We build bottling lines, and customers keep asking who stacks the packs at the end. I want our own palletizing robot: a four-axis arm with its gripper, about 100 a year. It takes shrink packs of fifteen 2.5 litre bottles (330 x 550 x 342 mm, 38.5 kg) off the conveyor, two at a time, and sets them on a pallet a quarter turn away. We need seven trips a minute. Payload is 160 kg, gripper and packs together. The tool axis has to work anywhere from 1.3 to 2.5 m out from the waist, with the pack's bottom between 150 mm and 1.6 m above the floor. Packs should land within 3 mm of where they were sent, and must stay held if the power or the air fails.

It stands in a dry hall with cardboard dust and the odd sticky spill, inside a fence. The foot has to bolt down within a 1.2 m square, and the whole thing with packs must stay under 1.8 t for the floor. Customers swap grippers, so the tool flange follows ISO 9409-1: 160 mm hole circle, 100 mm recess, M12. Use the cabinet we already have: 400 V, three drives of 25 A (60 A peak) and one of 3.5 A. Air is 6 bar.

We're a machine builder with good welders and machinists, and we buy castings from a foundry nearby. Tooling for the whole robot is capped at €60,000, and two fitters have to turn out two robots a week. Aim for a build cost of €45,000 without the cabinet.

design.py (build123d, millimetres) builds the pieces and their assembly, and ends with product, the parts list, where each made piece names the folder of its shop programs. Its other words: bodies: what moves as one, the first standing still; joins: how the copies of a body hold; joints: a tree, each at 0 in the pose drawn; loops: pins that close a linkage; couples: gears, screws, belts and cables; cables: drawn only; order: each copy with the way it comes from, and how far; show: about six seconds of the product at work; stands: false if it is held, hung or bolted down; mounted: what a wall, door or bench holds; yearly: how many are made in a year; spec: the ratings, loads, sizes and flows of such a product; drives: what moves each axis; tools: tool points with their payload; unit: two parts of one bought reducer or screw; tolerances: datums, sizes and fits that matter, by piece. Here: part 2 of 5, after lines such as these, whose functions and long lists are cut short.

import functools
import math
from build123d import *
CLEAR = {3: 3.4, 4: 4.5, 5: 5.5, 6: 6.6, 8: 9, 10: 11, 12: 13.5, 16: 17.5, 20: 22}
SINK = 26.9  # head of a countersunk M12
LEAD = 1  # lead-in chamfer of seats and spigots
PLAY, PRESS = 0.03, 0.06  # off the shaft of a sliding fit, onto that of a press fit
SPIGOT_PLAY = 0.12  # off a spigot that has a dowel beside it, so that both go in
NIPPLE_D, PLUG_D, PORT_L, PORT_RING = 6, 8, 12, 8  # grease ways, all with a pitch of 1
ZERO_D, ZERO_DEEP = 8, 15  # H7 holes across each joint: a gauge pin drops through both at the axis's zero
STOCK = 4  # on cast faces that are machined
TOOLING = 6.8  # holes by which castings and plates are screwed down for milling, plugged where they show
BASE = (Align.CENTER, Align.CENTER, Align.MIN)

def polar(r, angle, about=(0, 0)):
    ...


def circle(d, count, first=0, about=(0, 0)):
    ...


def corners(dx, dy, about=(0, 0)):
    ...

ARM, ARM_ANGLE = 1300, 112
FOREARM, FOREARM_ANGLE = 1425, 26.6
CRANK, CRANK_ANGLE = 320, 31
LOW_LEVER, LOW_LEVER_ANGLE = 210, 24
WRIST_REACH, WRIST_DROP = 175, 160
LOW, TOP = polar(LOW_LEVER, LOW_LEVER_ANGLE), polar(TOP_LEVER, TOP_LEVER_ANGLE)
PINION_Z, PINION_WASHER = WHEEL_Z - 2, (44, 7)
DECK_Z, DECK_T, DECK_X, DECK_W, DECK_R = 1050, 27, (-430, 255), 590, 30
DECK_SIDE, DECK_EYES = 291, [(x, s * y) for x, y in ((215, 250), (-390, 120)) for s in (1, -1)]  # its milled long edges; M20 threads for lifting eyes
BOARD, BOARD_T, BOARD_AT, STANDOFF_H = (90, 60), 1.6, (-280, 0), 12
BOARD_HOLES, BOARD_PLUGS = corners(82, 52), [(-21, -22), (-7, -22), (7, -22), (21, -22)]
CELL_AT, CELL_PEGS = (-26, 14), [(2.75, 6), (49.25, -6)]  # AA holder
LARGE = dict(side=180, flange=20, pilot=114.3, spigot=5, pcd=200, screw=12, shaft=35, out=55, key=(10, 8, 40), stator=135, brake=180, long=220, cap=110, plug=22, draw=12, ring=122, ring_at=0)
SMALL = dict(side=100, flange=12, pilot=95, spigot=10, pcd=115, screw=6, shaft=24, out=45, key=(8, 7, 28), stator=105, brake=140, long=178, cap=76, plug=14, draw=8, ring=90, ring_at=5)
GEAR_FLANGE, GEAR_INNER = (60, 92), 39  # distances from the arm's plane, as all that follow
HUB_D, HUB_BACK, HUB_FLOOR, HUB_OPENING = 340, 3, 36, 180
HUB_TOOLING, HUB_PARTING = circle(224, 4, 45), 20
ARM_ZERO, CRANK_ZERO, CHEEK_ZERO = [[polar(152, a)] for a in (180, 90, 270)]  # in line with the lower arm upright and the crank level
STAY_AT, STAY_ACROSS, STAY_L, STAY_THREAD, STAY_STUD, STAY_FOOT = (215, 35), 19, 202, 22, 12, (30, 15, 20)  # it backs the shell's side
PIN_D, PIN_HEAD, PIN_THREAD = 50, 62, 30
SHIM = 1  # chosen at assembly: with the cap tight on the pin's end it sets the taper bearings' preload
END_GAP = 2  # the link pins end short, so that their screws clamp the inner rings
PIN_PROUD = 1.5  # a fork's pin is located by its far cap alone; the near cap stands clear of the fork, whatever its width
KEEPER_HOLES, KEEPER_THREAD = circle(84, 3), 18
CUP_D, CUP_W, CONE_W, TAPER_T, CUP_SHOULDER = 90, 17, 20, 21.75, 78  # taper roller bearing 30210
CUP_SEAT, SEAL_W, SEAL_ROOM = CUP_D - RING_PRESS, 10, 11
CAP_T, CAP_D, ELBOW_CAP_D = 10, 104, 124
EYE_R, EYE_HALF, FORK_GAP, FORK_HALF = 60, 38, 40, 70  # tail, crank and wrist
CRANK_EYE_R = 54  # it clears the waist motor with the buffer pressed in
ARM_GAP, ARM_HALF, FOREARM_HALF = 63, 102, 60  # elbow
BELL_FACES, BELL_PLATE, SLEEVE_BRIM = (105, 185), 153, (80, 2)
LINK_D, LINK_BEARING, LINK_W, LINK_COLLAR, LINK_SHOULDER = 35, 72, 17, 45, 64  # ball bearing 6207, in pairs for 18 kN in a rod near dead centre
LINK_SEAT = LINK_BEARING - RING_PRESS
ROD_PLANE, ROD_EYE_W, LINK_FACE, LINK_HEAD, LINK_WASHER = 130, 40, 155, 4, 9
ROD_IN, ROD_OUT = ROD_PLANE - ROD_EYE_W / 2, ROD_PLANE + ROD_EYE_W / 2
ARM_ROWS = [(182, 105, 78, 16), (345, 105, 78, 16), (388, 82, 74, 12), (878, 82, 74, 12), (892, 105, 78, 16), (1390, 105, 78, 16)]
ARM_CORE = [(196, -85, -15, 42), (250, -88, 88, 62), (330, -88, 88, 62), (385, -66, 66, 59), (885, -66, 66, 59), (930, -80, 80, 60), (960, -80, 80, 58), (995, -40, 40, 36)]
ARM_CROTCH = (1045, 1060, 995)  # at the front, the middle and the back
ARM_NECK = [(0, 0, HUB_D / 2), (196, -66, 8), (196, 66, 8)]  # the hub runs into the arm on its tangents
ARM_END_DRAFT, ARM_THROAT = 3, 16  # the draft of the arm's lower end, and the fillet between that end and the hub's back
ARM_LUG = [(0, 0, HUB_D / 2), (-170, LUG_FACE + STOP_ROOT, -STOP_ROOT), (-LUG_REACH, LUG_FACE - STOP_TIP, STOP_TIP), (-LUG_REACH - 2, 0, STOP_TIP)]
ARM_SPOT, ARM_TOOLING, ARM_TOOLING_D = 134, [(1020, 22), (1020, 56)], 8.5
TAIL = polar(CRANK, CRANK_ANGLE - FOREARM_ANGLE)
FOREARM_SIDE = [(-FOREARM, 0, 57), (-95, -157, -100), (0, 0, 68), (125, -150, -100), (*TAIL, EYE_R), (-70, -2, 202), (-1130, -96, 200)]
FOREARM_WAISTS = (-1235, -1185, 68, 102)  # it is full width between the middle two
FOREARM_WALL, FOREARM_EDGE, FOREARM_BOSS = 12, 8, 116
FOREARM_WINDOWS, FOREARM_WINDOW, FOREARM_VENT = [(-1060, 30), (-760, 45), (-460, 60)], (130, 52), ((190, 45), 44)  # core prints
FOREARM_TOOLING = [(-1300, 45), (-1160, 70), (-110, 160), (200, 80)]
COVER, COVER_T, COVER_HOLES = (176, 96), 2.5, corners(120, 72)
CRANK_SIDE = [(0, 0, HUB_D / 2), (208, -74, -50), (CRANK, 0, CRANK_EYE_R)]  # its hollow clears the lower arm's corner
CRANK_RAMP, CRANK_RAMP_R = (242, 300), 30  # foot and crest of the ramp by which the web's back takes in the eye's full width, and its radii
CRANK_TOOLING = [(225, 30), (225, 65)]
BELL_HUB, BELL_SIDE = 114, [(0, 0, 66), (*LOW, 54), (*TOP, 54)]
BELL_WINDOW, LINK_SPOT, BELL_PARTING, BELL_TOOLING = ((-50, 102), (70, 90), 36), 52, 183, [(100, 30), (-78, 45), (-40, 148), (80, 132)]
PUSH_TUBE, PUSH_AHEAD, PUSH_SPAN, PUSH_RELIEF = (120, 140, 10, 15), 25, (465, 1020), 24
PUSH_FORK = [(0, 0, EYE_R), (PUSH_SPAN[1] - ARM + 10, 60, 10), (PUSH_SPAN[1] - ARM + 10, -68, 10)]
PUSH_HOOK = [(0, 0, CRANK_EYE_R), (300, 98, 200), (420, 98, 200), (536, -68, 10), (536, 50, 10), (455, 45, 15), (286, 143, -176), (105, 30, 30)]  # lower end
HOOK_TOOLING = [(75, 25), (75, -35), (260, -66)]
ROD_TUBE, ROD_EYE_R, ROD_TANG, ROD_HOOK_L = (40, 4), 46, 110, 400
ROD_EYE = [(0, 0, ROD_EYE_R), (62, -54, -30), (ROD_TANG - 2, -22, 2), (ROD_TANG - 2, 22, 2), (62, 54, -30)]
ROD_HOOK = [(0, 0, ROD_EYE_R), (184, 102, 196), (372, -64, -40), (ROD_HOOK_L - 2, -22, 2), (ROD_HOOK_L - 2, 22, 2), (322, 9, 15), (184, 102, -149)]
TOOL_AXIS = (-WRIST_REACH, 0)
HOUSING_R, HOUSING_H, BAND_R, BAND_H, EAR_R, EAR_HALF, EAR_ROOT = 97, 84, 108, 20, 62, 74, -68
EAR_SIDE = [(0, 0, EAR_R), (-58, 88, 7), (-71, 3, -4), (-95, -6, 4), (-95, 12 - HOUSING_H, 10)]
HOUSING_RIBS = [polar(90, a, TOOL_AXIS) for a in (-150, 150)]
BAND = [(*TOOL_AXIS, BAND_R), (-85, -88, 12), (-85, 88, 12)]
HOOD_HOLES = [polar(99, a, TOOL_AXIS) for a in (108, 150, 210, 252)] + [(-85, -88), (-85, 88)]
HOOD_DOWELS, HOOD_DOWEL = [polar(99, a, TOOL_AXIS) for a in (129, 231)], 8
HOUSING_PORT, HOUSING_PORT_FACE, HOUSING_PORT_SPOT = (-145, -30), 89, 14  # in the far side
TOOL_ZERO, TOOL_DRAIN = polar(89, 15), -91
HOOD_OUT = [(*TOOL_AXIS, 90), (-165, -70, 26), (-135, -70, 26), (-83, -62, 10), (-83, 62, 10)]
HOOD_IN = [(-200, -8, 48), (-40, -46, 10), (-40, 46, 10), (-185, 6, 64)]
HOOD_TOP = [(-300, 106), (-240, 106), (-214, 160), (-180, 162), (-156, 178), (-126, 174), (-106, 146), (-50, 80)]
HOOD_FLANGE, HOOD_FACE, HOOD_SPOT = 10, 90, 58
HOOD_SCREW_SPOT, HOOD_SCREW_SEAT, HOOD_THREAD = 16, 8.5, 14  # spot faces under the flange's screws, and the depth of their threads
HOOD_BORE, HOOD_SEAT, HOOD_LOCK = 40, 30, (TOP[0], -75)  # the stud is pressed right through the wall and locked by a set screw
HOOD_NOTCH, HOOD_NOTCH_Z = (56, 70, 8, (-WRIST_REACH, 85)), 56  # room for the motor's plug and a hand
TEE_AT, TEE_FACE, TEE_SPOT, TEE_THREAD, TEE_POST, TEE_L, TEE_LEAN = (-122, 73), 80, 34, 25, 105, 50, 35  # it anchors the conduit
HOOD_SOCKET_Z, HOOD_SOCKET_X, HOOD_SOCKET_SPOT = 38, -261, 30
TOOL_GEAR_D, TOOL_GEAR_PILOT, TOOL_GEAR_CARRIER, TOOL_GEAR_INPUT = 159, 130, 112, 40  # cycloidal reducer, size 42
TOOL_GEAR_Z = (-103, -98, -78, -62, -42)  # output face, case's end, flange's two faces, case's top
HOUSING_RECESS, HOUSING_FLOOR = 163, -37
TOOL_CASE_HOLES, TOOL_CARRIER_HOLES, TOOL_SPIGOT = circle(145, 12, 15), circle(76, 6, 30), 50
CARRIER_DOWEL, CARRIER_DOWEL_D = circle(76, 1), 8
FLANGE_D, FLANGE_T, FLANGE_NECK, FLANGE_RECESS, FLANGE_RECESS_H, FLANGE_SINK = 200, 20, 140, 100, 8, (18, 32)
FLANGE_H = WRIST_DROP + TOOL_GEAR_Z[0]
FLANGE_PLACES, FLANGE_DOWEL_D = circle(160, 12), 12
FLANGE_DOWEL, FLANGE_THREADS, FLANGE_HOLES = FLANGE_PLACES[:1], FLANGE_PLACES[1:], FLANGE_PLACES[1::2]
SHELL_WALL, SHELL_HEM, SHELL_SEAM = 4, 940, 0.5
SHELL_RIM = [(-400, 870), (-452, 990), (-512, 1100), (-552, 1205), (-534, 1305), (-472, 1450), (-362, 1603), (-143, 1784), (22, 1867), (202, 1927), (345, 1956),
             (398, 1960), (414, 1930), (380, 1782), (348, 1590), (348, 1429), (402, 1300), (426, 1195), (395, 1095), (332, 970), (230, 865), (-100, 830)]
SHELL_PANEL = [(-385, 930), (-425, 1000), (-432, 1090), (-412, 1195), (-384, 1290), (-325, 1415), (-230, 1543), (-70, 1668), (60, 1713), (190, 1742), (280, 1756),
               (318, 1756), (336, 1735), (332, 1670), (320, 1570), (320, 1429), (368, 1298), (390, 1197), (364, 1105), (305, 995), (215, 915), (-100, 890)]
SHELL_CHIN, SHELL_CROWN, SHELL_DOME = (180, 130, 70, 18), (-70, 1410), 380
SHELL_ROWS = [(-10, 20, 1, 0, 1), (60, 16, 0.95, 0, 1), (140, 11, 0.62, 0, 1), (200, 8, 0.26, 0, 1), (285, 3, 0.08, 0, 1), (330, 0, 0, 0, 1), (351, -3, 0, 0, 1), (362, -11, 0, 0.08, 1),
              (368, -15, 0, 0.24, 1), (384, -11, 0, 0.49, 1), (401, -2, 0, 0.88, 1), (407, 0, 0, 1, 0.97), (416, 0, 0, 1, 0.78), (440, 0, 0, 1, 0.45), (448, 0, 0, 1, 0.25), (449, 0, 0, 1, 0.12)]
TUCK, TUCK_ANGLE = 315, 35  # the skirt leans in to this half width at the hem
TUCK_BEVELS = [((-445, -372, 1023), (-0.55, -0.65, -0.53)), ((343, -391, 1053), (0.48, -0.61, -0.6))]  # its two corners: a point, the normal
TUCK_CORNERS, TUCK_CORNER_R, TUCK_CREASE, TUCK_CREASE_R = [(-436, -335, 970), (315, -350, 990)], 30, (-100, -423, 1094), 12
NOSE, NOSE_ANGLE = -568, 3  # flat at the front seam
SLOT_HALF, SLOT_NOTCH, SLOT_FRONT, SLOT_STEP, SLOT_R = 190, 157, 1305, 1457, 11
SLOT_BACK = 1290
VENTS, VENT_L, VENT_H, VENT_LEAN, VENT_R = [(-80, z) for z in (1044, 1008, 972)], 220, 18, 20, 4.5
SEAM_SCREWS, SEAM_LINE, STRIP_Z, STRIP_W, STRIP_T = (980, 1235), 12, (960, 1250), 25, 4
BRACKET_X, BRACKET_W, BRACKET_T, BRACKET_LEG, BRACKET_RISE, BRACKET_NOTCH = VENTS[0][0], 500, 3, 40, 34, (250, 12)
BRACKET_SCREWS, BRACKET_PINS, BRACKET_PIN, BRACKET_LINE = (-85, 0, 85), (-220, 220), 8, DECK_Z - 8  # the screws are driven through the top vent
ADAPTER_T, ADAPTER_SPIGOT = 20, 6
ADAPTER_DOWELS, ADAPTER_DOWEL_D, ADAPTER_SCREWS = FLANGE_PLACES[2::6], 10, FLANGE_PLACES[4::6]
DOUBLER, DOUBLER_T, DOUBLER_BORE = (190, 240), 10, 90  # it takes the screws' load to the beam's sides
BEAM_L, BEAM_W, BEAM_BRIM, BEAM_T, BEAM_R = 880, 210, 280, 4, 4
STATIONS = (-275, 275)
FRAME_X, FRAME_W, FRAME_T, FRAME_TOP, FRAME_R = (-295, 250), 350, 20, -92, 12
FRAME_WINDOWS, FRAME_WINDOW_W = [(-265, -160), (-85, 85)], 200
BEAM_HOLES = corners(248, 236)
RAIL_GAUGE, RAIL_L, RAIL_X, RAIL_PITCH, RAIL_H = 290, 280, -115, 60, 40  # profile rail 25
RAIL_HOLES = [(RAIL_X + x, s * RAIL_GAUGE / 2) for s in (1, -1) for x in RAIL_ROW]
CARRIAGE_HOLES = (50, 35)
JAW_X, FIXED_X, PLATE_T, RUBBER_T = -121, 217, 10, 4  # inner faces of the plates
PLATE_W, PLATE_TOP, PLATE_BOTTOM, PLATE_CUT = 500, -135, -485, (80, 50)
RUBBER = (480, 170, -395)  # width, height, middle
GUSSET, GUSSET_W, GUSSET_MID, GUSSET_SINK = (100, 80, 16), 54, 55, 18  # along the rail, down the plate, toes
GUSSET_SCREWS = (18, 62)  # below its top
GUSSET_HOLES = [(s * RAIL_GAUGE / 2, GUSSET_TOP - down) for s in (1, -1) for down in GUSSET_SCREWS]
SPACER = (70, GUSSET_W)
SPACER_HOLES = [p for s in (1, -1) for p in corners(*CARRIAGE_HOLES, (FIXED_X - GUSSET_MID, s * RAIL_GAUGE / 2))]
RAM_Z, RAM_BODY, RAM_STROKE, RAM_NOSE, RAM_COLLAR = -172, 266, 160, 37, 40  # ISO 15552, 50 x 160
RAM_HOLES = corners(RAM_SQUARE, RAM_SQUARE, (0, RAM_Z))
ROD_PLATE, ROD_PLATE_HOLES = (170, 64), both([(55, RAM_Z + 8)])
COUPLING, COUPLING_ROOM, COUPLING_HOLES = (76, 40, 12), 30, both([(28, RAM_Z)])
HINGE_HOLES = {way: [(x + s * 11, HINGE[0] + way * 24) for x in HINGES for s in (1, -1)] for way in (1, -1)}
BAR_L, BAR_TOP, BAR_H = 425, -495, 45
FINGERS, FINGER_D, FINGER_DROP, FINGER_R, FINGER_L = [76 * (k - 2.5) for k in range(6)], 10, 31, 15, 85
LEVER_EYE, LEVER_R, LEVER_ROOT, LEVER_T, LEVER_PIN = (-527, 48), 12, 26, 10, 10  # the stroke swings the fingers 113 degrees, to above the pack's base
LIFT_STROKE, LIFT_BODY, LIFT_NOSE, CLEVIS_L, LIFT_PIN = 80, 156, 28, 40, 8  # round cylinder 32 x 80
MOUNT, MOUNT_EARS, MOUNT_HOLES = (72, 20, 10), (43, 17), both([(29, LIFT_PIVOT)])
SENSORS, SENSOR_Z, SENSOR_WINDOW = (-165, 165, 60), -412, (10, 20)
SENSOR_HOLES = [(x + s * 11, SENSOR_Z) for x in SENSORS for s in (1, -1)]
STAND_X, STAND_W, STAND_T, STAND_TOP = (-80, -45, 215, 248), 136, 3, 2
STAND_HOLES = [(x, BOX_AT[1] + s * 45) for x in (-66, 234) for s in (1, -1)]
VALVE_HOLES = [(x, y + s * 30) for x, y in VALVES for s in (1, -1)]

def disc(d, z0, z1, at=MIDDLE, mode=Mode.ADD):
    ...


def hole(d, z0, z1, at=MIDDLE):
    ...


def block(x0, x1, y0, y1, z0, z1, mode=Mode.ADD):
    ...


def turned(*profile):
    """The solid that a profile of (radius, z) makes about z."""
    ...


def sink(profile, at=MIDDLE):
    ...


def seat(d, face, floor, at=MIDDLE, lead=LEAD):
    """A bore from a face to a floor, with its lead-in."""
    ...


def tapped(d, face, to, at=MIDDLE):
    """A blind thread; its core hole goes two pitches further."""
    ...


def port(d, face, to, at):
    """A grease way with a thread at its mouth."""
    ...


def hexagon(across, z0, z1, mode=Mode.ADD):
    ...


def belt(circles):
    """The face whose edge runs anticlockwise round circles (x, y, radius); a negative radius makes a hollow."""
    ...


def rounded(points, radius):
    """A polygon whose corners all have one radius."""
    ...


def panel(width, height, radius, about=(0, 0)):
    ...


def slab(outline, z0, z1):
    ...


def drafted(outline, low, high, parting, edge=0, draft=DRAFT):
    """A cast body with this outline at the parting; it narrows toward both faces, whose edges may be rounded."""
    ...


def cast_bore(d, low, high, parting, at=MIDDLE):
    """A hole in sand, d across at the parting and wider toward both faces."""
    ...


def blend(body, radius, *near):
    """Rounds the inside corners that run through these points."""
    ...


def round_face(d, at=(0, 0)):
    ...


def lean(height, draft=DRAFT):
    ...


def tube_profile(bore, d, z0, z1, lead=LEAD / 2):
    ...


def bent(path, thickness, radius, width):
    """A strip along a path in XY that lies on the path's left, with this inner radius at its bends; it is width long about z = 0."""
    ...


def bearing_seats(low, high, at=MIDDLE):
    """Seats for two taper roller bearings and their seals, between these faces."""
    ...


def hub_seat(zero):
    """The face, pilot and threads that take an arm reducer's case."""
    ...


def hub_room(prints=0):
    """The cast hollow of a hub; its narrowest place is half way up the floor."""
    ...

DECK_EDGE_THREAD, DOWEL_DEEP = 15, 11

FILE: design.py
def make_shell_stay():
    with BuildPart() as stay:
        hexagon(STAY_ACROSS, 0, STAY_L)
        tapped(8, 0, STAY_THREAD)
        tapped(8, STAY_L, STAY_L - STAY_THREAD)
    return stay.part


def make_battery_board():
    with BuildPart() as board:
        block(-BOARD[0] / 2, BOARD[0] / 2, -BOARD[1] / 2, BOARD[1] / 2, 0, BOARD_T)
        hole(3.2, 0, BOARD_T, BOARD_HOLES)
        hole(2.65, 0, BOARD_T, [(CELL_AT[0] + x, CELL_AT[1] + y) for x, y in CELL_PEGS])
    return board.part


# ================================================================ shell
def cut_corners(points, closed):
    """Rounds a chain of points: each run gives its quarter points."""
    cut = [a + (b - a) * share for a, b in zip(points, points[1:] + points[:closed]) for share in (0.25, 0.75)]
    return cut if closed else [points[0], *cut[1:-1], points[-1]]


def heading(a, b, c):
    """The way in which a curve through three points runs at the middle one."""
    return ((b - a).normalized() * (c - b).length + (c - b).normalized() * (b - a).length).normalized()


def headings(ring):
    return [heading(*three) for three in zip(ring[-1:] + ring[:-1], ring, ring[1:] + ring[:1])]


TUCK_PLANE = Plane((0, -TUCK, SHELL_HEM), (1, 0, 0), (0, *polar(-1, TUCK_ANGLE)))
NOSE_PLANE = Plane((NOSE, 0, 0), z_dir=(*polar(-1, NOSE_ANGLE), 0))
RUN_OUT_PLANE = Plane((0, -500, SHELL_HEM - 10), z_dir=(0, -0.06, -1))  # where the formed sheet ends under the hem


@functools.cache
def shell_body(wall):
    """The near half as a solid, or the room inside it."""
    across, crown = Vector(0, 1, 0), Vector(SHELL_CROWN[0], 0, SHELL_CROWN[1])
    rim, side = [[Vector(x, 0, z) for x, z in outline] for outline in (SHELL_RIM, SHELL_PANEL)]
    rings = []
    for half, grown, chin, share, size in SHELL_ROWS:
        ring = [p + way.cross(across) * grown - Vector(jut * chin, 0, 0) for p, way, jut in zip(rim, headings(rim), SHELL_CHIN + (0,) * len(rim))]
        rays = [p + (q - p) * share - crown for p, q in zip(ring, side)]
        rings.append(cut_corners([crown + (ray * size + ray.normalized() * SHELL_DOME * (1 - size)) * size - across * half for ray in rays], True))
    rings = [list(ring) for ring in zip(*[cut_corners(list(line), False) for line in zip(*rings)])]
    outward = [[way.cross(across) for way in headings(rings[0])],
               *([heading(*three).cross(way).normalized() for *three, way in zip(before, ring, after, headings(ring))] for before, ring, after in zip(rings, rings[1:], rings[2:])),
               [-across] * len(rings[0])]
    sections = [Wire([Edge.make_spline([p - n * wall for p, n in zip(ring, normals)], periodic=True, parameters=list(range(len(ring) + 1)))]) for ring, normals in zip(rings, outward)]
    body, skirt = Solid.make_loft(sections), Solid.make_box(1400, 600, 1400, Plane((-700, -550, 800)))
    for facet in (RUN_OUT_PLANE, NOSE_PLANE):
        body = body.split(facet.offset(-wall), Keep.BOTTOM)
    for facet in (TUCK_PLANE, *(Plane(at, z_dir=normal) for at, normal in TUCK_BEVELS)):
        skirt = skirt.split(facet.offset(-wall), Keep.BOTTOM)
    skirt = skirt.fillet(TUCK_CORNER_R - wall, [skirt.edges().sort_by_distance(at)[0] for at in TUCK_CORNERS])
    body = (body & skirt).solid()
    return body.fillet(TUCK_CREASE_R - wall, [body.edges().sort_by_distance(TUCK_CREASE)[0]])


SLOT_FRONT_EDGE = [(30, SLOT_FRONT), (-SLOT_NOTCH, SLOT_FRONT), (-SLOT_NOTCH, SLOT_STEP), (-SLOT_HALF, SLOT_STEP), (-SLOT_HALF, 2100), (30, 2100)]
SLOT_BACK_EDGE = [(30, SLOT_BACK), (-SLOT_HALF, SLOT_BACK), (-SLOT_HALF, 2100), (30, 2100)]


def vent(x, z):
    return rounded([(x + i * VENT_L / 2 + j * VENT_LEAN / 2, z + j * VENT_H / 2) for i, j in ((1, 1), (-1, 1), (-1, -1), (1, -1))], VENT_R)


@functools.cache
def shell_half():
    with BuildPart() as cuts:
        block(-700, 700, -SHELL_SEAM, 30, 700, 2100)
        block(-700, 700, -500, 30, 700, SHELL_HEM)
        add(Plane.YZ * slab(rounded(SLOT_FRONT_EDGE, SLOT_R), -700, 0))
        add(Plane.YZ * slab(rounded(SLOT_BACK_EDGE, SLOT_R), 0, 700))
        add([Plane.XZ * slab(vent(*at), SLOT_HALF, 500) for at in VENTS])
    return shell_body(0).cut(*cuts.solids()).cut(shell_body(SHELL_WALL))


SEAM_PLANES = {s: Plane((NOSE, 0, 0), (-lean(1, NOSE_ANGLE) * -s, 1, 0), (-1, s * lean(1, NOSE_ANGLE), 0)) for s in (-1, 1)}
SEAM_HOLES = [(-SEAM_LINE, -z) for z in SEAM_SCREWS]


def make_near_shell():
    with BuildPart() as shell:
        add(shell_half())
        with Locations(SEAM_PLANES[-1]):
            hole(CLEAR[4], 1, -SHELL_WALL - 1, SEAM_HOLES)
    return shell.part


def make_far_shell():
    with BuildPart() as shell:
        add(mirror(shell_half(), Plane.XZ, mode=Mode.PRIVATE))
    return shell.part


STRIP_X = NOSE + SHELL_WALL / math.cos(math.radians(NOSE_ANGLE))
STRIP_PATH = [(STRIP_X + lean(STRIP_W, NOSE_ANGLE), STRIP_W), (STRIP_X, 0), (STRIP_X + lean(STRIP_W, NOSE_ANGLE), -STRIP_W)]


def make_seam_strip():
    with BuildPart() as strip:
        add(bent(STRIP_PATH, STRIP_T, STRIP_T, STRIP_Z[1] - STRIP_Z[0]).moved(Pos(0, 0, sum(STRIP_Z) / 2)))
        with Locations(SEAM_PLANES[-1]):
            hole(4, 0, -SHELL_WALL - STRIP_T - 1, SEAM_HOLES)
    return strip.part


BRACKET_Z = DECK_Z - DECK_T - BRACKET_T
BRACKET_KNEE = TUCK + lean(BRACKET_Z - SHELL_HEM, TUCK_ANGLE) - SHELL_WALL / math.cos(math.radians(TUCK_ANGLE))
BRACKET_PATH = [(DECK_SIDE, BRACKET_RISE), (DECK_SIDE, 0), (BRACKET_KNEE, 0), polar(BRACKET_LEG, 90 - TUCK_ANGLE, (BRACKET_KNEE, 0))]
BRACKET_HOLES = [(CLEAR[6], BRACKET_SCREWS), (BRACKET_PIN + 0.3, BRACKET_PINS)]


def make_shell_bracket():
    with BuildPart() as bracket:
        add(bent(BRACKET_PATH, BRACKET_T, BRACKET_T, BRACKET_W))
        block(BRACKET_KNEE - BRACKET_NOTCH[1], BRACKET_KNEE + BRACKET_LEG, 0, BRACKET_LEG, -BRACKET_NOTCH[0] / 2, BRACKET_NOTCH[0] / 2, Mode.SUBTRACT)
        with Locations(Plane.YZ):
            for d, row in BRACKET_HOLES:
                hole(d, DECK_SIDE, DECK_SIDE + BRACKET_T, [(BRACKET_LINE - BRACKET_Z, z) for z in row])
    return bracket.part


# ================================================================ arm
def arm_section(x, z0, z1, depth, radius):
    """Across the lower arm, which is parted at y = 0."""
    slope = lean(depth)
    with BuildSketch(Plane.YZ.offset(x)) as section:
        Polygon((0, z0), (depth, z0 + slope), (depth, z1 - slope), (0, z1), (-depth, z1 - slope), (-depth, z0 + slope), align=None)
        fillet([v for v in section.vertices() if abs(v.X) > 1], radius)
    return section.sketch


def arm_core(prints=0):
    rows = [(ARM_CORE[0][0] - 20 - prints, *ARM_CORE[0][1:]), *ARM_CORE, (ARM_CROTCH[1] + 5 + prints, *ARM_CORE[-1][1:])]
    with BuildPart() as core:
        loft([arm_section(*row, 12) for row in rows], ruled=True)
    return core.part


def arm_casting():
    depth, end = ARM_ROWS[-1][2], ARM_ROWS[-1][0]
    front, middle, back = ARM_CROTCH
    with BuildPart() as gap:
        loft([Plane.XZ.offset(-y) * rounded([(x, -half), (end + 50, -half), (end + 50, half), (x, half)], 12) for y, x, half in ((depth, front, ARM_GAP + lean(depth)), (0, middle, ARM_GAP), (-depth, back, ARM_GAP + lean(depth)))], ruled=True)
    with BuildPart() as hub:
        add(slab(belt(ARM_NECK + ARM_LUG), HUB_BACK, GEAR_FLANGE[0] + 3 * STOCK))
        extrude(arm_section(-HUB_D, HUB_BACK, GEAR_FLANGE[0] + 2 * STOCK, HUB_D / 2 + 10, 3), amount=2 * HUB_D, dir=(1, 0, 0), mode=Mode.INTERSECT)
    start = ARM_ROWS[0][0]
    with BuildPart() as ends:  # the prongs are round; the lower end has draft
        with BuildSketch():
            Polygon((start, 0), (start + ARM_END_DRAFT, -depth - 5), (ARM, -depth - 5), (ARM, depth + 5), (start + ARM_END_DRAFT, depth + 5), align=None)
            with Locations((ARM, 0)):
                Circle(depth + 0.5)
        extrude(amount=2 * ARM_HALF, both=True)
    with BuildPart() as throat:  # it follows the draft of both faces
        with BuildSketch(Plane.XZ):
            with Locations((start - ARM_THROAT, HUB_BACK - ARM_THROAT)):
                Rectangle(2 * ARM_THROAT, 2 * ARM_THROAT, align=Align.MIN)
                Circle(ARM_THROAT, mode=Mode.SUBTRACT)
        way = Vector(ARM_END_DRAFT * depth / (depth + 5), depth, lean(depth))
        extrude(amount=way.length, dir=way.normalized())
        mirror(about=Plane.XZ)
    with BuildPart() as arm:
        loft([arm_section(x, -half, half, deep, r) for x, half, deep, r in ARM_ROWS], ruled=True)
        add(ends.part, mode=Mode.INTERSECT)
        add(gap.part, mode=Mode.SUBTRACT)
        add([hub.part, throat.part])
    return arm.part


def make_lower_arm():
    with BuildPart() as arm:
        add(arm_casting())
        add([arm_core(), hub_room()], mode=Mode.SUBTRACT)
        hub_seat(ARM_ZERO)
        hole(ARM_TOOLING_D, -ARM_HALF - 5, ARM_HALF + 5, ARM_TOOLING)
        for side in (1, -1):
            hole(ARM_SPOT, side * ARM_HALF, side * (ARM_HALF + 10), [(ARM, 0)])
            seat(PIN_HEAD, side * ARM_HALF, 0, [(ARM, 0)])
    return arm.part


def crank_casting():
    parting, back, half = HUB_PARTING, HUB_BACK + 1, EYE_HALF - 1
    foot, crest = CRANK_RAMP
    with BuildPart() as web:
        add(drafted(belt(CRANK_SIDE), -EYE_HALF, half, parting))
        profile = rounded([(-HUB_D, back), (foot, back), (crest, -half), (2 * CRANK, -half), (2 * CRANK, HUB_D), (-HUB_D, HUB_D)], CRANK_RAMP_R)
        add(Plane.XZ * slab(profile, -HUB_D, HUB_D), mode=Mode.INTERSECT)
        blend(web, 3, *((-HUB_D / 2, 0, z) for z in (back, half)))
    with BuildPart() as crank:
        add(web.part)
        add(drafted(round_face(HUB_D + 1), HUB_BACK, GEAR_FLANGE[0] + STOCK, parting))
        add(drafted(round_face(2 * CRANK_EYE_R + 1, (CRANK, 0)), -EYE_HALF - STOCK, EYE_HALF + STOCK, parting))
        blend(crank, 3, *((CRANK - CRANK_EYE_R, 0, z) for z in (-half / 2, half)))
        add(hub_room(), mode=Mode.SUBTRACT)
        cast_bore(CUP_SHOULDER - 2 * STOCK, -EYE_HALF - STOCK, EYE_HALF + STOCK, parting, [(CRANK, 0)])
    return crank.part


def make_crank():
    with BuildPart() as crank:
        add(crank_casting())
        hub_seat(CRANK_ZERO)
        for side in (1, -1):
            hole(2 * CRANK_EYE_R + 8, side * EYE_HALF, side * (EYE_HALF + STOCK), [(CRANK, 0)])
        bearing_seats(-EYE_HALF, EYE_HALF, [(CRANK, 0)])
        hole(TOOLING, 0, EYE_HALF, CRANK_TOOLING)
    return crank.part


def forearm_body(wall):
    """The forearm's outside, or the room inside it."""
    wide, slim, (a, b, c, d) = FOREARM_HALF - wall, EYE_HALF - wall, FOREARM_WAISTS
    top = [(-FOREARM - 100, slim), (a, slim), (b, wide), (c, wide), (d, slim), (CRANK + 100, slim)]
    with BuildPart() as body:
        add(drafted(belt([(x, y, r - wall) for x, y, r in FOREARM_SIDE]), -FOREARM_HALF - 1, FOREARM_HALF + 1, 0))
        add(Plane.XZ * slab(rounded(top + [(x, -z) for x, z in top[::-1]], 20), -300, 300), mode=Mode.INTERSECT)
        fillet([e for e in body.edges() if min(abs(v.Z) for v in e.vertices()) > 1 and abs((e % 0.5).Z) < 0.6 and abs((e % 0.5).Y) < 0.9999], FOREARM_EDGE)
    return body.part


FOREARM_PIVOTS = [((-FOREARM, 0), EYE_HALF), ((0, 0), FOREARM_HALF), (TAIL, EYE_HALF)]
FOREARM_COVER_HOLES = [(x + dx, y + dy) for x, y in FOREARM_WINDOWS for dx, dy in COVER_HOLES]


def forearm_prints(to):
    """The core's necks through the far wall."""
    necks = [panel(*FOREARM_WINDOW, FOREARM_WINDOW[1] / 2 - 1, at) for at in FOREARM_WINDOWS] + [round_face(FOREARM_VENT[1], FOREARM_VENT[0])]
    return [drafted(neck, -to, -10, -10) for neck in necks]


def forearm_core(prints=0):
    with BuildPart() as core:
        add(forearm_body(FOREARM_WALL))
        hole(FOREARM_BOSS + 6, -FOREARM_HALF, FOREARM_HALF, [at for at, _ in FOREARM_PIVOTS])
        add(forearm_prints(FOREARM_HALF + 1 + prints))
    return core.part


def forearm_casting():
    with BuildPart() as forearm:
        add(forearm_body(0))
        cast_bore(CUP_SHOULDER - 2 * STOCK, -FOREARM_HALF, FOREARM_HALF, 0, [at for at, _ in FOREARM_PIVOTS])
    return forearm.part


def make_forearm():
    with BuildPart() as forearm:
        add(forearm_casting())
        add(forearm_core(), mode=Mode.SUBTRACT)
        for at, half in FOREARM_PIVOTS:
            bearing_seats(-half, half, [at])
        hole(6, -FOREARM_HALF, 0, FOREARM_COVER_HOLES)
        hole(TOOLING, -FOREARM_HALF, FOREARM_HALF, FOREARM_TOOLING)
    return forearm.part


def make_forearm_cover():
    with BuildPart() as cover:
        add(slab(panel(*COVER, 28), 0, COVER_T))
        hole(CLEAR[6], 0, COVER_T, COVER_HOLES)
    return cover.part


def bell_casting():
    low, top, (start, end, wide) = BELL_FACES[0] - STOCK, BELL_FACES[1] + STOCK, BELL_WINDOW
    with BuildPart() as bell:
        add(drafted(belt(BELL_SIDE), BELL_PLATE, BELL_PARTING, BELL_PARTING, 4))
        add(drafted(round_face(BELL_HUB + 2), low, top, BELL_PARTING))
        blend(bell, 5, (0, BELL_HUB / 2, BELL_PLATE))
        add([drafted(round_face(CAP_D + 1, at), BELL_PARTING, top, BELL_PARTING) for at in (LOW, TOP)])
        add(drafted(belt([(*start, wide / 2), (*end, wide / 2 - 2)]), BELL_PLATE - 1, top, BELL_PLATE - 1), mode=Mode.SUBTRACT)
        cast_bore(CUP_SHOULDER - 2 * STOCK, low, top, BELL_PARTING)
    return bell.part


def make_bell_crank():
    with BuildPart() as bell:
        add(bell_casting())
        hole(4 * LOW_LEVER, BELL_FACES[1], BELL_FACES[1] + STOCK)
        hole(BELL_HUB + 8, BELL_FACES[0] - STOCK, BELL_FACES[0])
        bearing_seats(*BELL_FACES)
        hole(LINK_SPOT, BELL_PLATE, LINK_FACE, [LOW, TOP])
        seat(LINK_D, LINK_FACE, BELL_FACES[1], [LOW, TOP])
        hole(TOOLING, *BELL_FACES, BELL_TOOLING)
    return bell.part


def make_push_tube():
    depth, width, wall, radius = PUSH_TUBE
    with BuildPart() as tube:
        with BuildSketch(Plane.YZ.offset(PUSH_SPAN[0])):
            RectangleRounded(depth, width, radius)
            RectangleRounded(depth - 2 * wall, width - 2 * wall, radius - wall, mode=Mode.SUBTRACT)
        extrude(amount=PUSH_SPAN[1] - PUSH_SPAN[0])
    return tube.part


def hook_outline():
    """Notched round the tube's end, with a relief for the weld."""
    heel = (PUSH_SPAN[0], PUSH_AHEAD - PUSH_TUBE[0] / 2)
    with BuildSketch() as outline:
        add(belt(PUSH_HOOK))
        with Locations(heel):
            Rectangle(CRANK, CRANK, align=Align.MIN, mode=Mode.SUBTRACT)
            Circle(PUSH_RELIEF / 2, mode=Mode.SUBTRACT)
    return outline.face()


def push_plate(outline):
    with BuildPart() as plate:
        add(slab(outline, 0, FORK_HALF - FORK_GAP))
        seat(PIN_HEAD, 0, FORK_HALF - FORK_GAP)
        seat(PIN_HEAD, FORK_HALF - FORK_GAP, 0)
        hole(8, 0, FORK_HALF - FORK_GAP, KEEPER_HOLES)
    return plate.part


def make_push_fork():
    return push_plate(belt(PUSH_FORK))


def make_push_hook():
    with BuildPart() as hook:
        add(push_plate(hook_outline()))
        hole(TOOLING, 0, FORK_HALF - FORK_GAP, HOOK_TOOLING)
    return hook.part


def rod_end(outline):
    with BuildPart() as end:
        add(slab(belt(outline), 0, ROD_EYE_W))
        hole(LINK_SHOULDER, 0, ROD_EYE_W)
        seat(LINK_SEAT, 0, LINK_W)
        seat(LINK_SEAT, ROD_EYE_W, ROD_EYE_W - LINK_W)
    return end.part


def make_rod_eye():
    return rod_end(ROD_EYE)


def make_rod_hook():
    return rod_end(ROD_HOOK)


LOW_TUBE, TOP_TUBE = ARM - ROD_HOOK_L - ROD_TANG, FOREARM - 2 * ROD_TANG


def rod_tube(length):
    with BuildPart() as tube:
        disc(ROD_TUBE[0], 0, length)
        hole(ROD_TUBE[0] - 2 * ROD_TUBE[1], 0, length)
    return tube.part


def make_lower_rod():
    return rod_tube(LOW_TUBE)


def make_upper_rod():
    return rod_tube(TOP_TUBE)


# ================================================================ pins, sleeves and caps; profiles of (radius, z)
def pin_profile(d, head, head_l, length):
    """From the head's outer face at z = 0."""
    r, h = (d - PLAY) / 2, (head - PLAY) / 2
    return [(0, 0), (h - LEAD, 0), (h, LEAD), (h, head_l - LEAD), (h - LEAD, head_l), (r, head_l), (r, length - LEAD), (r - LEAD, length), (0, length)]


def pin(profile, ends):
    length = profile[-1][1]
    with BuildPart() as body:
        add(turned(*profile))
        tapped(12, length, length - PIN_THREAD)
        if ends == 2:
            tapped(12, 0, PIN_THREAD)
    return body.part


FORK_SLEEVE, ARM_SLEEVE = FORK_HALF - EYE_HALF + SEAL_ROOM, ARM_HALF - FOREARM_HALF + SEAL_ROOM
ELBOW_CAP_Z = BELL_FACES[1] + 1
PIVOT_PIN = pin_profile(PIN_D, PIN_HEAD, FORK_SLEEVE, 2 * FORK_HALF + PIN_PROUD)
ELBOW_PIN = pin_profile(PIN_D, PIN_HEAD, ARM_SLEEVE, ARM_HALF + ELBOW_CAP_Z)
LINK_PIN = pin_profile(LINK_D, LINK_COLLAR, LINK_HEAD, LINK_HEAD + BELL_FACES[1] - ROD_IN - END_GAP)
PIVOT_SLEEVE = tube_profile(PIN_D, PIN_HEAD - PLAY, 0, FORK_SLEEVE + PIN_PROUD - SHIM, LEAD)
ELBOW_COLLAR = tube_profile(PIN_D, PIN_HEAD - PLAY, 0, SEAL_ROOM + 1 - SHIM, LEAD)
ELBOW_SLEEVE = tube_profile(PIN_D, PIN_HEAD - PLAY, SHIM, BELL_FACES[0] + 2 * SEAL_ROOM - FOREARM_HALF, LEAD)
ELBOW_SLEEVE[4:4] = [((PIN_HEAD - PLAY) / 2, ARM_SLEEVE), (SLEEVE_BRIM[0] / 2, ARM_SLEEVE), (SLEEVE_BRIM[0] / 2, ARM_SLEEVE + SLEEVE_BRIM[1]), ((PIN_HEAD - PLAY) / 2, ARM_SLEEVE + SLEEVE_BRIM[1])]
LINK_SPACER = tube_profile(LINK_D, LINK_COLLAR, 0, ROD_EYE_W - 2 * LINK_W)
LINK_RING = tube_profile(LINK_D, LINK_COLLAR, 0, LINK_FACE - ROD_OUT)
STUD_R, STUD_NECK, STUD_L = (LINK_D - PLAY) / 2, ROD_IN - HOOD_FACE, ROD_OUT - HOOD_FACE - END_GAP
STUD_SEAT, STUD_COLLAR = (HOOD_BORE + PRESS) / 2, HOOD_SPOT / 2 - 3
HOOD_STUD = [(0, -HOOD_SEAT), (STUD_SEAT - LEAD, -HOOD_SEAT), (STUD_SEAT, 2 * LEAD - HOOD_SEAT), (STUD_SEAT, 0), (STUD_COLLAR, 0), (STUD_COLLAR, 6), (LINK_COLLAR / 2, STUD_NECK - 3),
             (LINK_COLLAR / 2, STUD_NECK), (STUD_R, STUD_NECK), (STUD_R, STUD_L - LEAD), (STUD_R - LEAD, STUD_L), (0, STUD_L)]


def cap_profile(d, thick, edge):
    return [(CLEAR[12] / 2, 0), (d / 2, 0), (d / 2, thick - edge), (d / 2 - edge, thick), (SINK / 2, thick), (CLEAR[12] / 2, thick - (SINK - CLEAR[12]) / 2)]


PIVOT_CAP, ELBOW_CAP, WASHER = cap_profile(CAP_D, CAP_T, 2), cap_profile(ELBOW_CAP_D, CAP_T, 2), cap_profile(LINK_COLLAR + 1, LINK_WASHER, 1)
WASHER_PILOT = DECK_Z - LARGE["out"] - PINION_Z - 1  # it ends short of the waist motor's shaft, so that the screw clamps the pinion on the shaft's shoulder
END_WASHER = [(CLEAR[12] / 2, -WASHER_PILOT), (LARGE["shaft"] / 2 - 0.5, -WASHER_PILOT), (LARGE["shaft"] / 2 - 0.5, 0), *cap_profile(*PINION_WASHER, 1)[1:]]


def make_pivot_pin():
    return pin(PIVOT_PIN, 2)


def make_elbow_pin():
    return pin(ELBOW_PIN, 2)


def make_link_pin():
    return pin(LINK_PIN, 1)


def make_pivot_sleeve():
    return turned(*PIVOT_SLEEVE)


def make_elbow_sleeve():
    return turned(*ELBOW_SLEEVE)


def make_elbow_collar():
    return turned(*ELBOW_COLLAR)


def make_link_spacer():
    return turned(*LINK_SPACER)


def make_link_ring():
    return turned(*LINK_RING)


def make_hood_stud():
    return pin(HOOD_STUD, 1)


def make_link_washer():
    return turned(*WASHER)


def make_pinion_washer():
    return turned(*END_WASHER)


def make_pivot_cap():
    return turned(*PIVOT_CAP)


def make_keeper_cap():
    with BuildPart() as cap:
        add(turned(*PIVOT_CAP))
        hole(CLEAR[8], 0, CAP_T, KEEPER_HOLES)
    return cap.part


def make_elbow_cap():
    return turned(*ELBOW_CAP)


# ================================================================ wrist
HOUSING_CASE_HOLES = [(x - WRIST_REACH, y) for x, y in TOOL_CASE_HOLES]
HOUSING_TOOLING, HOUSING_SINK = circle(146, 4, 0, TOOL_AXIS), (18, 6)
HOUSING_MOTOR_HOLES = circle(SMALL["pcd"], 4, 45, TOOL_AXIS)
HOUSING_ZERO = [(TOOL_ZERO[0] - WRIST_REACH, TOOL_ZERO[1])]

def housing_casting():
    with BuildPart() as ears:
        add(Plane.XZ * slab(belt(EAR_SIDE), -2 * EAR_HALF, 2 * EAR_HALF))
        add(drafted(panel(400, 2 * EAR_HALF, 10), -100, 100, 0), mode=Mode.INTERSECT)
    with BuildPart() as housing:
        add(drafted(belt([(*TOOL_AXIS, HOUSING_R), (-75, -66, 10), (-75, 66, 10)]), -HOUSING_H, 0, 0, 6))
        add([drafted(round_face(26, at), 8 - HOUSING_H, 0, 0, 4) for at in HOUSING_RIBS])
        add(drafted(belt(BAND), -BAND_H, 0, 0, 4))
        add(drafted(belt(BAND), 0, STOCK, 0))
        add(ears.part)
        loft([rounded([(EAR_ROOT - lean(abs(z)), s * (FORK_GAP + 1 + lean(abs(z)))) for s in (1, -1)] + [(2 * EAR_R, s * (FORK_GAP + 1 + lean(abs(z)))) for s in (-1, 1)], 3).moved(Pos(0, 0, z)) for z in (-100, 0, 100)], ruled=True, mode=Mode.SUBTRACT)
        cast_bore(SMALL["pilot"] - 2 * STOCK, -HOUSING_H, STOCK, 0, [TOOL_AXIS])
        for d, ceiling in ((TOOL_GEAR_PILOT, HOUSING_FLOOR), (HOUSING_RECESS, TOOL_GEAR_Z[3])):
            add(drafted(round_face(d - STOCK, TOOL_AXIS), -HOUSING_H, ceiling - STOCK, -HOUSING_H, 3), mode=Mode.SUBTRACT)
    return housing.part


def make_wrist_housing():
    with BuildPart() as housing:
        add(housing_casting())
        block(-2 * WRIST_REACH, EAR_ROOT - 2, -WRIST_REACH, WRIST_REACH, 0, STOCK, Mode.SUBTRACT)
        hole(HOUSING_RECESS, -HOUSING_H, TOOL_GEAR_Z[3], [TOOL_AXIS])
        seat(TOOL_GEAR_PILOT, TOOL_GEAR_Z[3], HOUSING_FLOOR, [TOOL_AXIS])
        seat(SMALL["pilot"], 0, HOUSING_FLOOR, [TOOL_AXIS])
        tapped(6, TOOL_GEAR_Z[3], TOOL_GEAR_Z[3] + 16, HOUSING_CASE_HOLES)
        tapped(6, 0, -15, HOUSING_MOTOR_HOLES)
        tapped(8, 0, -HOOD_THREAD, HOOD_HOLES)
        hole(HOOD_DOWEL, 0, -HOOD_FLANGE - 1, HOOD_DOWELS)
        hole(ZERO_D, 0, -HOUSING_H, HOUSING_ZERO)
        hole(TOOLING, 0, TOOL_GEAR_Z[3], HOUSING_TOOLING)
        sink([(0, 0), (HOUSING_SINK[0] / 2, 0), (HOUSING_SINK[0] / 2, -HOUSING_SINK[1]), (0, -HOUSING_SINK[1] - 0.3 * HOUSING_SINK[0])], HOUSING_TOOLING)
        with Locations(Plane.XZ):
            for side in (1, -1):
                hole(CAP_D + 4, side * FORK_HALF, side * (EAR_HALF + 4))
                seat(PIN_HEAD, side * FORK_HALF, 0)
            tapped(8, -FORK_HALF, KEEPER_THREAD - FORK_HALF, KEEPER_HOLES)
            hole(HOUSING_PORT_SPOT, -HOUSING_PORT_FACE, -BAND_R, [HOUSING_PORT])
            port(NIPPLE_D, -HOUSING_PORT_FACE, 0, HOUSING_PORT)
    return housing.part


def hood_casting():
    height = max(z for _, z in HOOD_TOP) + 5
    with BuildPart() as hood:
        add(drafted(belt(HOOD_OUT), -STOCK, height, -STOCK, draft=1.2))
        add(Plane.XZ * slab(rounded([*HOOD_TOP, (HOOD_TOP[-1][0], -40), (HOOD_TOP[0][0], -40)], 20), -WRIST_REACH, WRIST_REACH), mode=Mode.INTERSECT)
        add(drafted(belt(BAND), -STOCK, HOOD_FLANGE, -STOCK, 3))
        add(drafted(belt([(x, y, r + lean(height + STOCK, 1.2)) for x, y, r in HOOD_IN]), -STOCK, height, height, draft=1.2), mode=Mode.SUBTRACT)
        add(drafted(panel(*HOOD_NOTCH), HOOD_NOTCH_Z, height, height, 4), mode=Mode.SUBTRACT)
    return hood.part


def make_wrist_hood():
    with BuildPart() as hood:
        add(hood_casting())
        block(-2 * WRIST_REACH, 0, -WRIST_REACH, WRIST_REACH, -STOCK, 0, Mode.SUBTRACT)
        hole(CLEAR[8], 0, HOOD_FLANGE + 1, HOOD_HOLES)
        hole(HOOD_SCREW_SPOT, HOOD_SCREW_SEAT, HOOD_FLANGE + 1, HOOD_HOLES)
        hole(HOOD_DOWEL, 0, HOOD_FLANGE + 1, HOOD_DOWELS)
        block(-2 * WRIST_REACH, 0, -HOOD_FACE, -BAND_R, TOP[1] - HOOD_SPOT / 2, 2 * TOP[1], Mode.SUBTRACT)
        block(HOOD_SOCKET_X, HOOD_SOCKET_X - 10, -BAND_R, BAND_R, HOOD_SOCKET_Z - HOOD_SOCKET_SPOT / 2, TOP[1], Mode.SUBTRACT)
        with Locations(Plane.XZ):
            seat(HOOD_BORE, HOOD_FACE, 0, [TOP])
            hole(TEE_SPOT, TEE_FACE, BAND_R, [TEE_AT])
            hole(TEE_THREAD, TEE_FACE, 0, [TEE_AT])
        hole(8, TOP[1], 2 * TOP[1], [HOOD_LOCK])
        with Locations(Plane.YZ):
            hole(20, HOOD_SOCKET_X, -WRIST_REACH, [(0, HOOD_SOCKET_Z)])
    return hood.part


FLANGE_PROFILE = [(0, FLANGE_RECESS_H), (FLANGE_RECESS / 2, FLANGE_RECESS_H), (FLANGE_RECESS / 2, LEAD), (FLANGE_RECESS / 2 + LEAD, 0), (FLANGE_D / 2 - LEAD, 0), (FLANGE_D / 2, LEAD), (FLANGE_D / 2, FLANGE_T - LEAD),
                  (FLANGE_D / 2 - LEAD, FLANGE_T), (FLANGE_NECK / 2, FLANGE_T), (FLANGE_NECK / 2, FLANGE_H - LEAD), (FLANGE_NECK / 2 - LEAD, FLANGE_H), ((TOOL_SPIGOT - SPIGOT_PLAY) / 2, FLANGE_H),
                  ((TOOL_SPIGOT - SPIGOT_PLAY) / 2, FLANGE_H + 5 - LEAD), ((TOOL_SPIGOT - SPIGOT_PLAY) / 2 - LEAD, FLANGE_H + 5), (0, FLANGE_H + 5)]


def make_tool_flange():
    with BuildPart() as flange:
        add(turned(*FLANGE_PROFILE))
        hole(CLEAR[10], 0, FLANGE_H, TOOL_CARRIER_HOLES)
        hole(FLANGE_SINK[0], 0, FLANGE_SINK[1], TOOL_CARRIER_HOLES)
        hole(12, 0, FLANGE_T, FLANGE_THREADS)
        hole(FLANGE_DOWEL_D, 0, FLANGE_T, FLANGE_DOWEL)
        hole(CARRIER_DOWEL_D, FLANGE_H, FLANGE_H - DOWEL_DEEP, CARRIER_DOWEL)
        hole(ZERO_D, 0, FLANGE_T, [TOOL_ZERO])
    return flange.part


# ================================================================ gripper
ADAPTER_PROFILE = [(0, -ADAPTER_T), (FLANGE_D / 2 - LEAD, -ADAPTER_T), (FLANGE_D / 2, LEAD - ADAPTER_T), (FLANGE_D / 2, -LEAD), (FLANGE_D / 2 - LEAD, 0), ((FLANGE_RECESS - SPIGOT_PLAY) / 2, 0),
                   ((FLANGE_RECESS - SPIGOT_PLAY) / 2, ADAPTER_SPIGOT - LEAD), ((FLANGE_RECESS - SPIGOT_PLAY) / 2 - LEAD, ADAPTER_SPIGOT), (0, ADAPTER_SPIGOT)]


def make_adapter():
    with BuildPart() as adapter:
        add(turned(*ADAPTER_PROFILE))
        hole(CLEAR[12], -ADAPTER_T, 0, FLANGE_HOLES)
        hole(FLANGE_DOWEL_D, -ADAPTER_T, 0, FLANGE_DOWEL)
        hole(ADAPTER_DOWEL_D, -ADAPTER_T, DOWEL_DEEP + 2 - ADAPTER_T, ADAPTER_DOWELS)
        hole(8, -ADAPTER_T, 0, ADAPTER_SCREWS)
    return adapter.part


BEAM_PATH = [(-BEAM_BRIM / 2, FRAME_TOP), (BEAM_T - BEAM_W / 2, FRAME_TOP), (BEAM_T - BEAM_W / 2, -ADAPTER_T - BEAM_T), (BEAM_W / 2 - BEAM_T, -ADAPTER_T - BEAM_T), (BEAM_W / 2 - BEAM_T, FRAME_TOP), (BEAM_BRIM / 2, FRAME_TOP)]
BEAM_FOOT_HOLES = [(x, y + at) for at in STATIONS for x, y in BEAM_HOLES]


def make_gripper_beam():
    with BuildPart() as beam:
        add(Plane.XZ * bent(BEAM_PATH, BEAM_T, BEAM_R, BEAM_L))
        hole(CLEAR[12], 0, FRAME_TOP / 2, FLANGE_HOLES)
        hole(ADAPTER_DOWEL_D, 0, FRAME_TOP / 2, ADAPTER_DOWELS)
        hole(CLEAR[8], FRAME_TOP, 0, BEAM_FOOT_HOLES + ADAPTER_SCREWS)
        hole(4, 0, FRAME_TOP / 2, STAND_HOLES[:2] + VALVE_HOLES)
    return beam.part


DOUBLER_Z = -ADAPTER_T - BEAM_T - DOUBLER_T


def make_beam_doubler():
    with BuildPart() as doubler:
        add(slab(panel(*DOUBLER, 10), 0, DOUBLER_T))
        hole(DOUBLER_BORE, 0, DOUBLER_T)
        hole(CLEAR[12], 0, DOUBLER_T, FLANGE_HOLES)
        hole(CLEAR[8], 0, DOUBLER_T, ADAPTER_SCREWS)
        hole(ADAPTER_DOWEL_D, 0, DOUBLER_T, ADAPTER_DOWELS)
    return doubler.part


FRAME_STAND_THREAD, FRAME_STAND_HOLES = 8, [(x, y - STATIONS[0]) for x, y in STAND_HOLES[2:]]


def make_station_frame():
    with BuildPart() as frame:
        add(slab(panel(FRAME_X[1] - FRAME_X[0], FRAME_W, FRAME_R, (sum(FRAME_X) / 2, 0)), 0, FRAME_T))
        add([slab(panel(b - a, FRAME_WINDOW_W, FRAME_R, ((a + b) / 2, 0)), 0, FRAME_T) for a, b in FRAME_WINDOWS], mode=Mode.SUBTRACT)
        hole(6, 0, FRAME_T, RAIL_HOLES + SPACER_HOLES)
        tapped(4, FRAME_T, FRAME_T - FRAME_STAND_THREAD, FRAME_STAND_HOLES)
        hole(8, 0, FRAME_T, BEAM_HOLES)
    return frame.part


def clamp_plate():
    """x along the station, y up, z from the inner face outward."""
    side = [(PLATE_W / 2, PLATE_BOTTOM), (PLATE_W / 2, PLATE_TOP - PLATE_CUT[1]), (PLATE_W / 2 - PLATE_CUT[0], PLATE_TOP)]
    with BuildPart() as plate:
        add(slab(rounded(side + [(-x, y) for x, y in side[::-1]], 4), 0, PLATE_T))
        hole(CLEAR[8], 0, PLATE_T, GUSSET_HOLES)
    return plate.part


def sensor_windows(z0, z1):
    return [slab(panel(*SENSOR_WINDOW, 4, (x, SENSOR_Z)), z0, z1) for x in SENSORS]


def make_sliding_plate():
    with BuildPart() as plate:
        add(clamp_plate())
        add(sensor_windows(0, PLATE_T), mode=Mode.SUBTRACT)
        hole(COUPLING_ROOM, 0, PLATE_T, [(0, RAM_Z)])
        hole(6, 0, PLATE_T, ROD_PLATE_HOLES + MOUNT_HOLES)
        hole(5, 0, PLATE_T, HINGE_HOLES[1])
        hole(3, 0, PLATE_T, SENSOR_HOLES)
    return plate.part


def make_fixed_plate():
    with BuildPart() as plate:
        add(clamp_plate())
        hole(RAM_COLLAR + 0.5, 0, PLATE_T, [(0, RAM_Z)])
        hole(CLEAR[8], 0, PLATE_T, RAM_HOLES)
    return plate.part


def make_clamp_pad():
    with BuildPart() as pad:
        add(slab(panel(*RUBBER[:2], 8, (0, RUBBER[2])), 0, RUBBER_T))
        add(sensor_windows(0, RUBBER_T), mode=Mode.SUBTRACT)
    return pad.part


def make_rod_plate():
    (w, h), r = ROD_PLATE, 40
    with BuildPart() as plate:
        add(slab(belt([(w / 2 - 4, RAM_Z + h / 2 - 4, 4), (4 - w / 2, RAM_Z + h / 2 - 4, 4), (r - w / 2, RAM_Z - h / 2 + r, r), (w / 2 - r, RAM_Z - h / 2 + r, r)]), 0, PLATE_T))
        hole(COUPLING_ROOM, 0, PLATE_T, [(0, RAM_Z)])
        hole(6, 0, PLATE_T, COUPLING_HOLES)
        hole(CLEAR[6], 0, PLATE_T, ROD_PLATE_HOLES)
    return plate.part


GUSSET_SIDE = [(0, 0), (0, -GUSSET[1]), (GUSSET[2] + 8, -GUSSET[1]), (GUSSET[0], -GUSSET[2]), (GUSSET[0], 0)]
GUSSET_TOP_HOLES = corners(*CARRIAGE_HOLES, (GUSSET_MID, 0))


def make_gusset():
    """x away from the plate, z = 0 on the carriage."""
    with BuildPart() as gusset:
        with BuildSketch(Plane.XZ):
            Polygon(*GUSSET_SIDE, align=None)
        extrude(amount=GUSSET_W / 2, both=True)
        hole(CLEAR[6], 0, -GUSSET[1], GUSSET_TOP_HOLES)
        hole(11, -GUSSET_SINK, -GUSSET[1], GUSSET_TOP_HOLES)
        with Locations(Plane.YZ):
            tapped(8, 0, 18, [(0, -down) for down in GUSSET_SCREWS])
    return gusset.part


def make_gusset_spacer():
    with BuildPart() as spacer:
        Box(*SPACER, RAIL_H, align=BASE)
        hole(CLEAR[6], 0, RAIL_H, corners(*CARRIAGE_HOLES))
    return spacer.part


def make_finger_bar():
    with BuildPart() as bar:
        add(slab(panel(BAR_L, BAR_H, 3, (0, BAR_TOP - BAR_H / 2)), 0, PLATE_T))
        hole(5, 0, PLATE_T, HINGE_HOLES[-1])
    return bar.part


def make_finger():
    with BuildPart() as finger:
        with BuildLine():
            FilletPolyline((0, 0, 0), (0, -FINGER_DROP, 0), (0, -FINGER_DROP, -FINGER_L), radius=FINGER_R)
        with BuildSketch(Plane.XZ):
            Circle(FINGER_D / 2)
        sweep()
    return finger.part


def make_finger_lever():
    """Origin in its eye; x toward the bar."""
    root = LEVER_EYE[1] - PLATE_T
    with BuildPart() as lever:
        add(slab(belt([(0, 0, LEVER_R), (root - 1, 1 - LEVER_ROOT / 2, 1), (root - 1, LEVER_ROOT / 2 - 1, 1)]), 0, LEVER_T))
        hole(LEVER_PIN + 0.05, 0, LEVER_T)
    return lever.part


MOUNT_PIN = LEVER_EYE[1] - PLATE_T
MOUNT_SIDE = [(MOUNT[0] / 2, 0), (MOUNT[0] / 2, MOUNT[2]), (MOUNT_EARS[0] / 2, MOUNT[2]), (MOUNT_EARS[0] / 2, MOUNT_PIN + 11), (MOUNT_EARS[1] / 2, MOUNT_PIN + 11), (MOUNT_EARS[1] / 2, MOUNT_PIN - 16)]


def make_cylinder_mount():
    """y from the plate outward."""
    with BuildPart() as mount:
        add(slab(rounded(MOUNT_SIDE + [(-x, y) for x, y in MOUNT_SIDE[::-1]], 2), 0, MOUNT[1]))
        with Locations(Plane.YZ):
            hole(LIFT_PIN, 0, MOUNT[0], [(MOUNT_PIN, MOUNT[1] / 2)])
            hole(6, -MOUNT[0], 0, [(MOUNT_PIN, MOUNT[1] / 2)])
        with Locations(Plane.XZ):
            hole(CLEAR[6], 0, -MOUNT[2], [(x, MOUNT[1] / 2) for x, _ in MOUNT_HOLES])
    return mount.part


STAND_PATH = [(STAND_X[0], -ADAPTER_T), (STAND_X[1], -ADAPTER_T), (STAND_X[1], STAND_TOP - STAND_T), (STAND_X[2], STAND_TOP - STAND_T), (STAND_X[2], FRAME_TOP), (STAND_X[3], FRAME_TOP)]
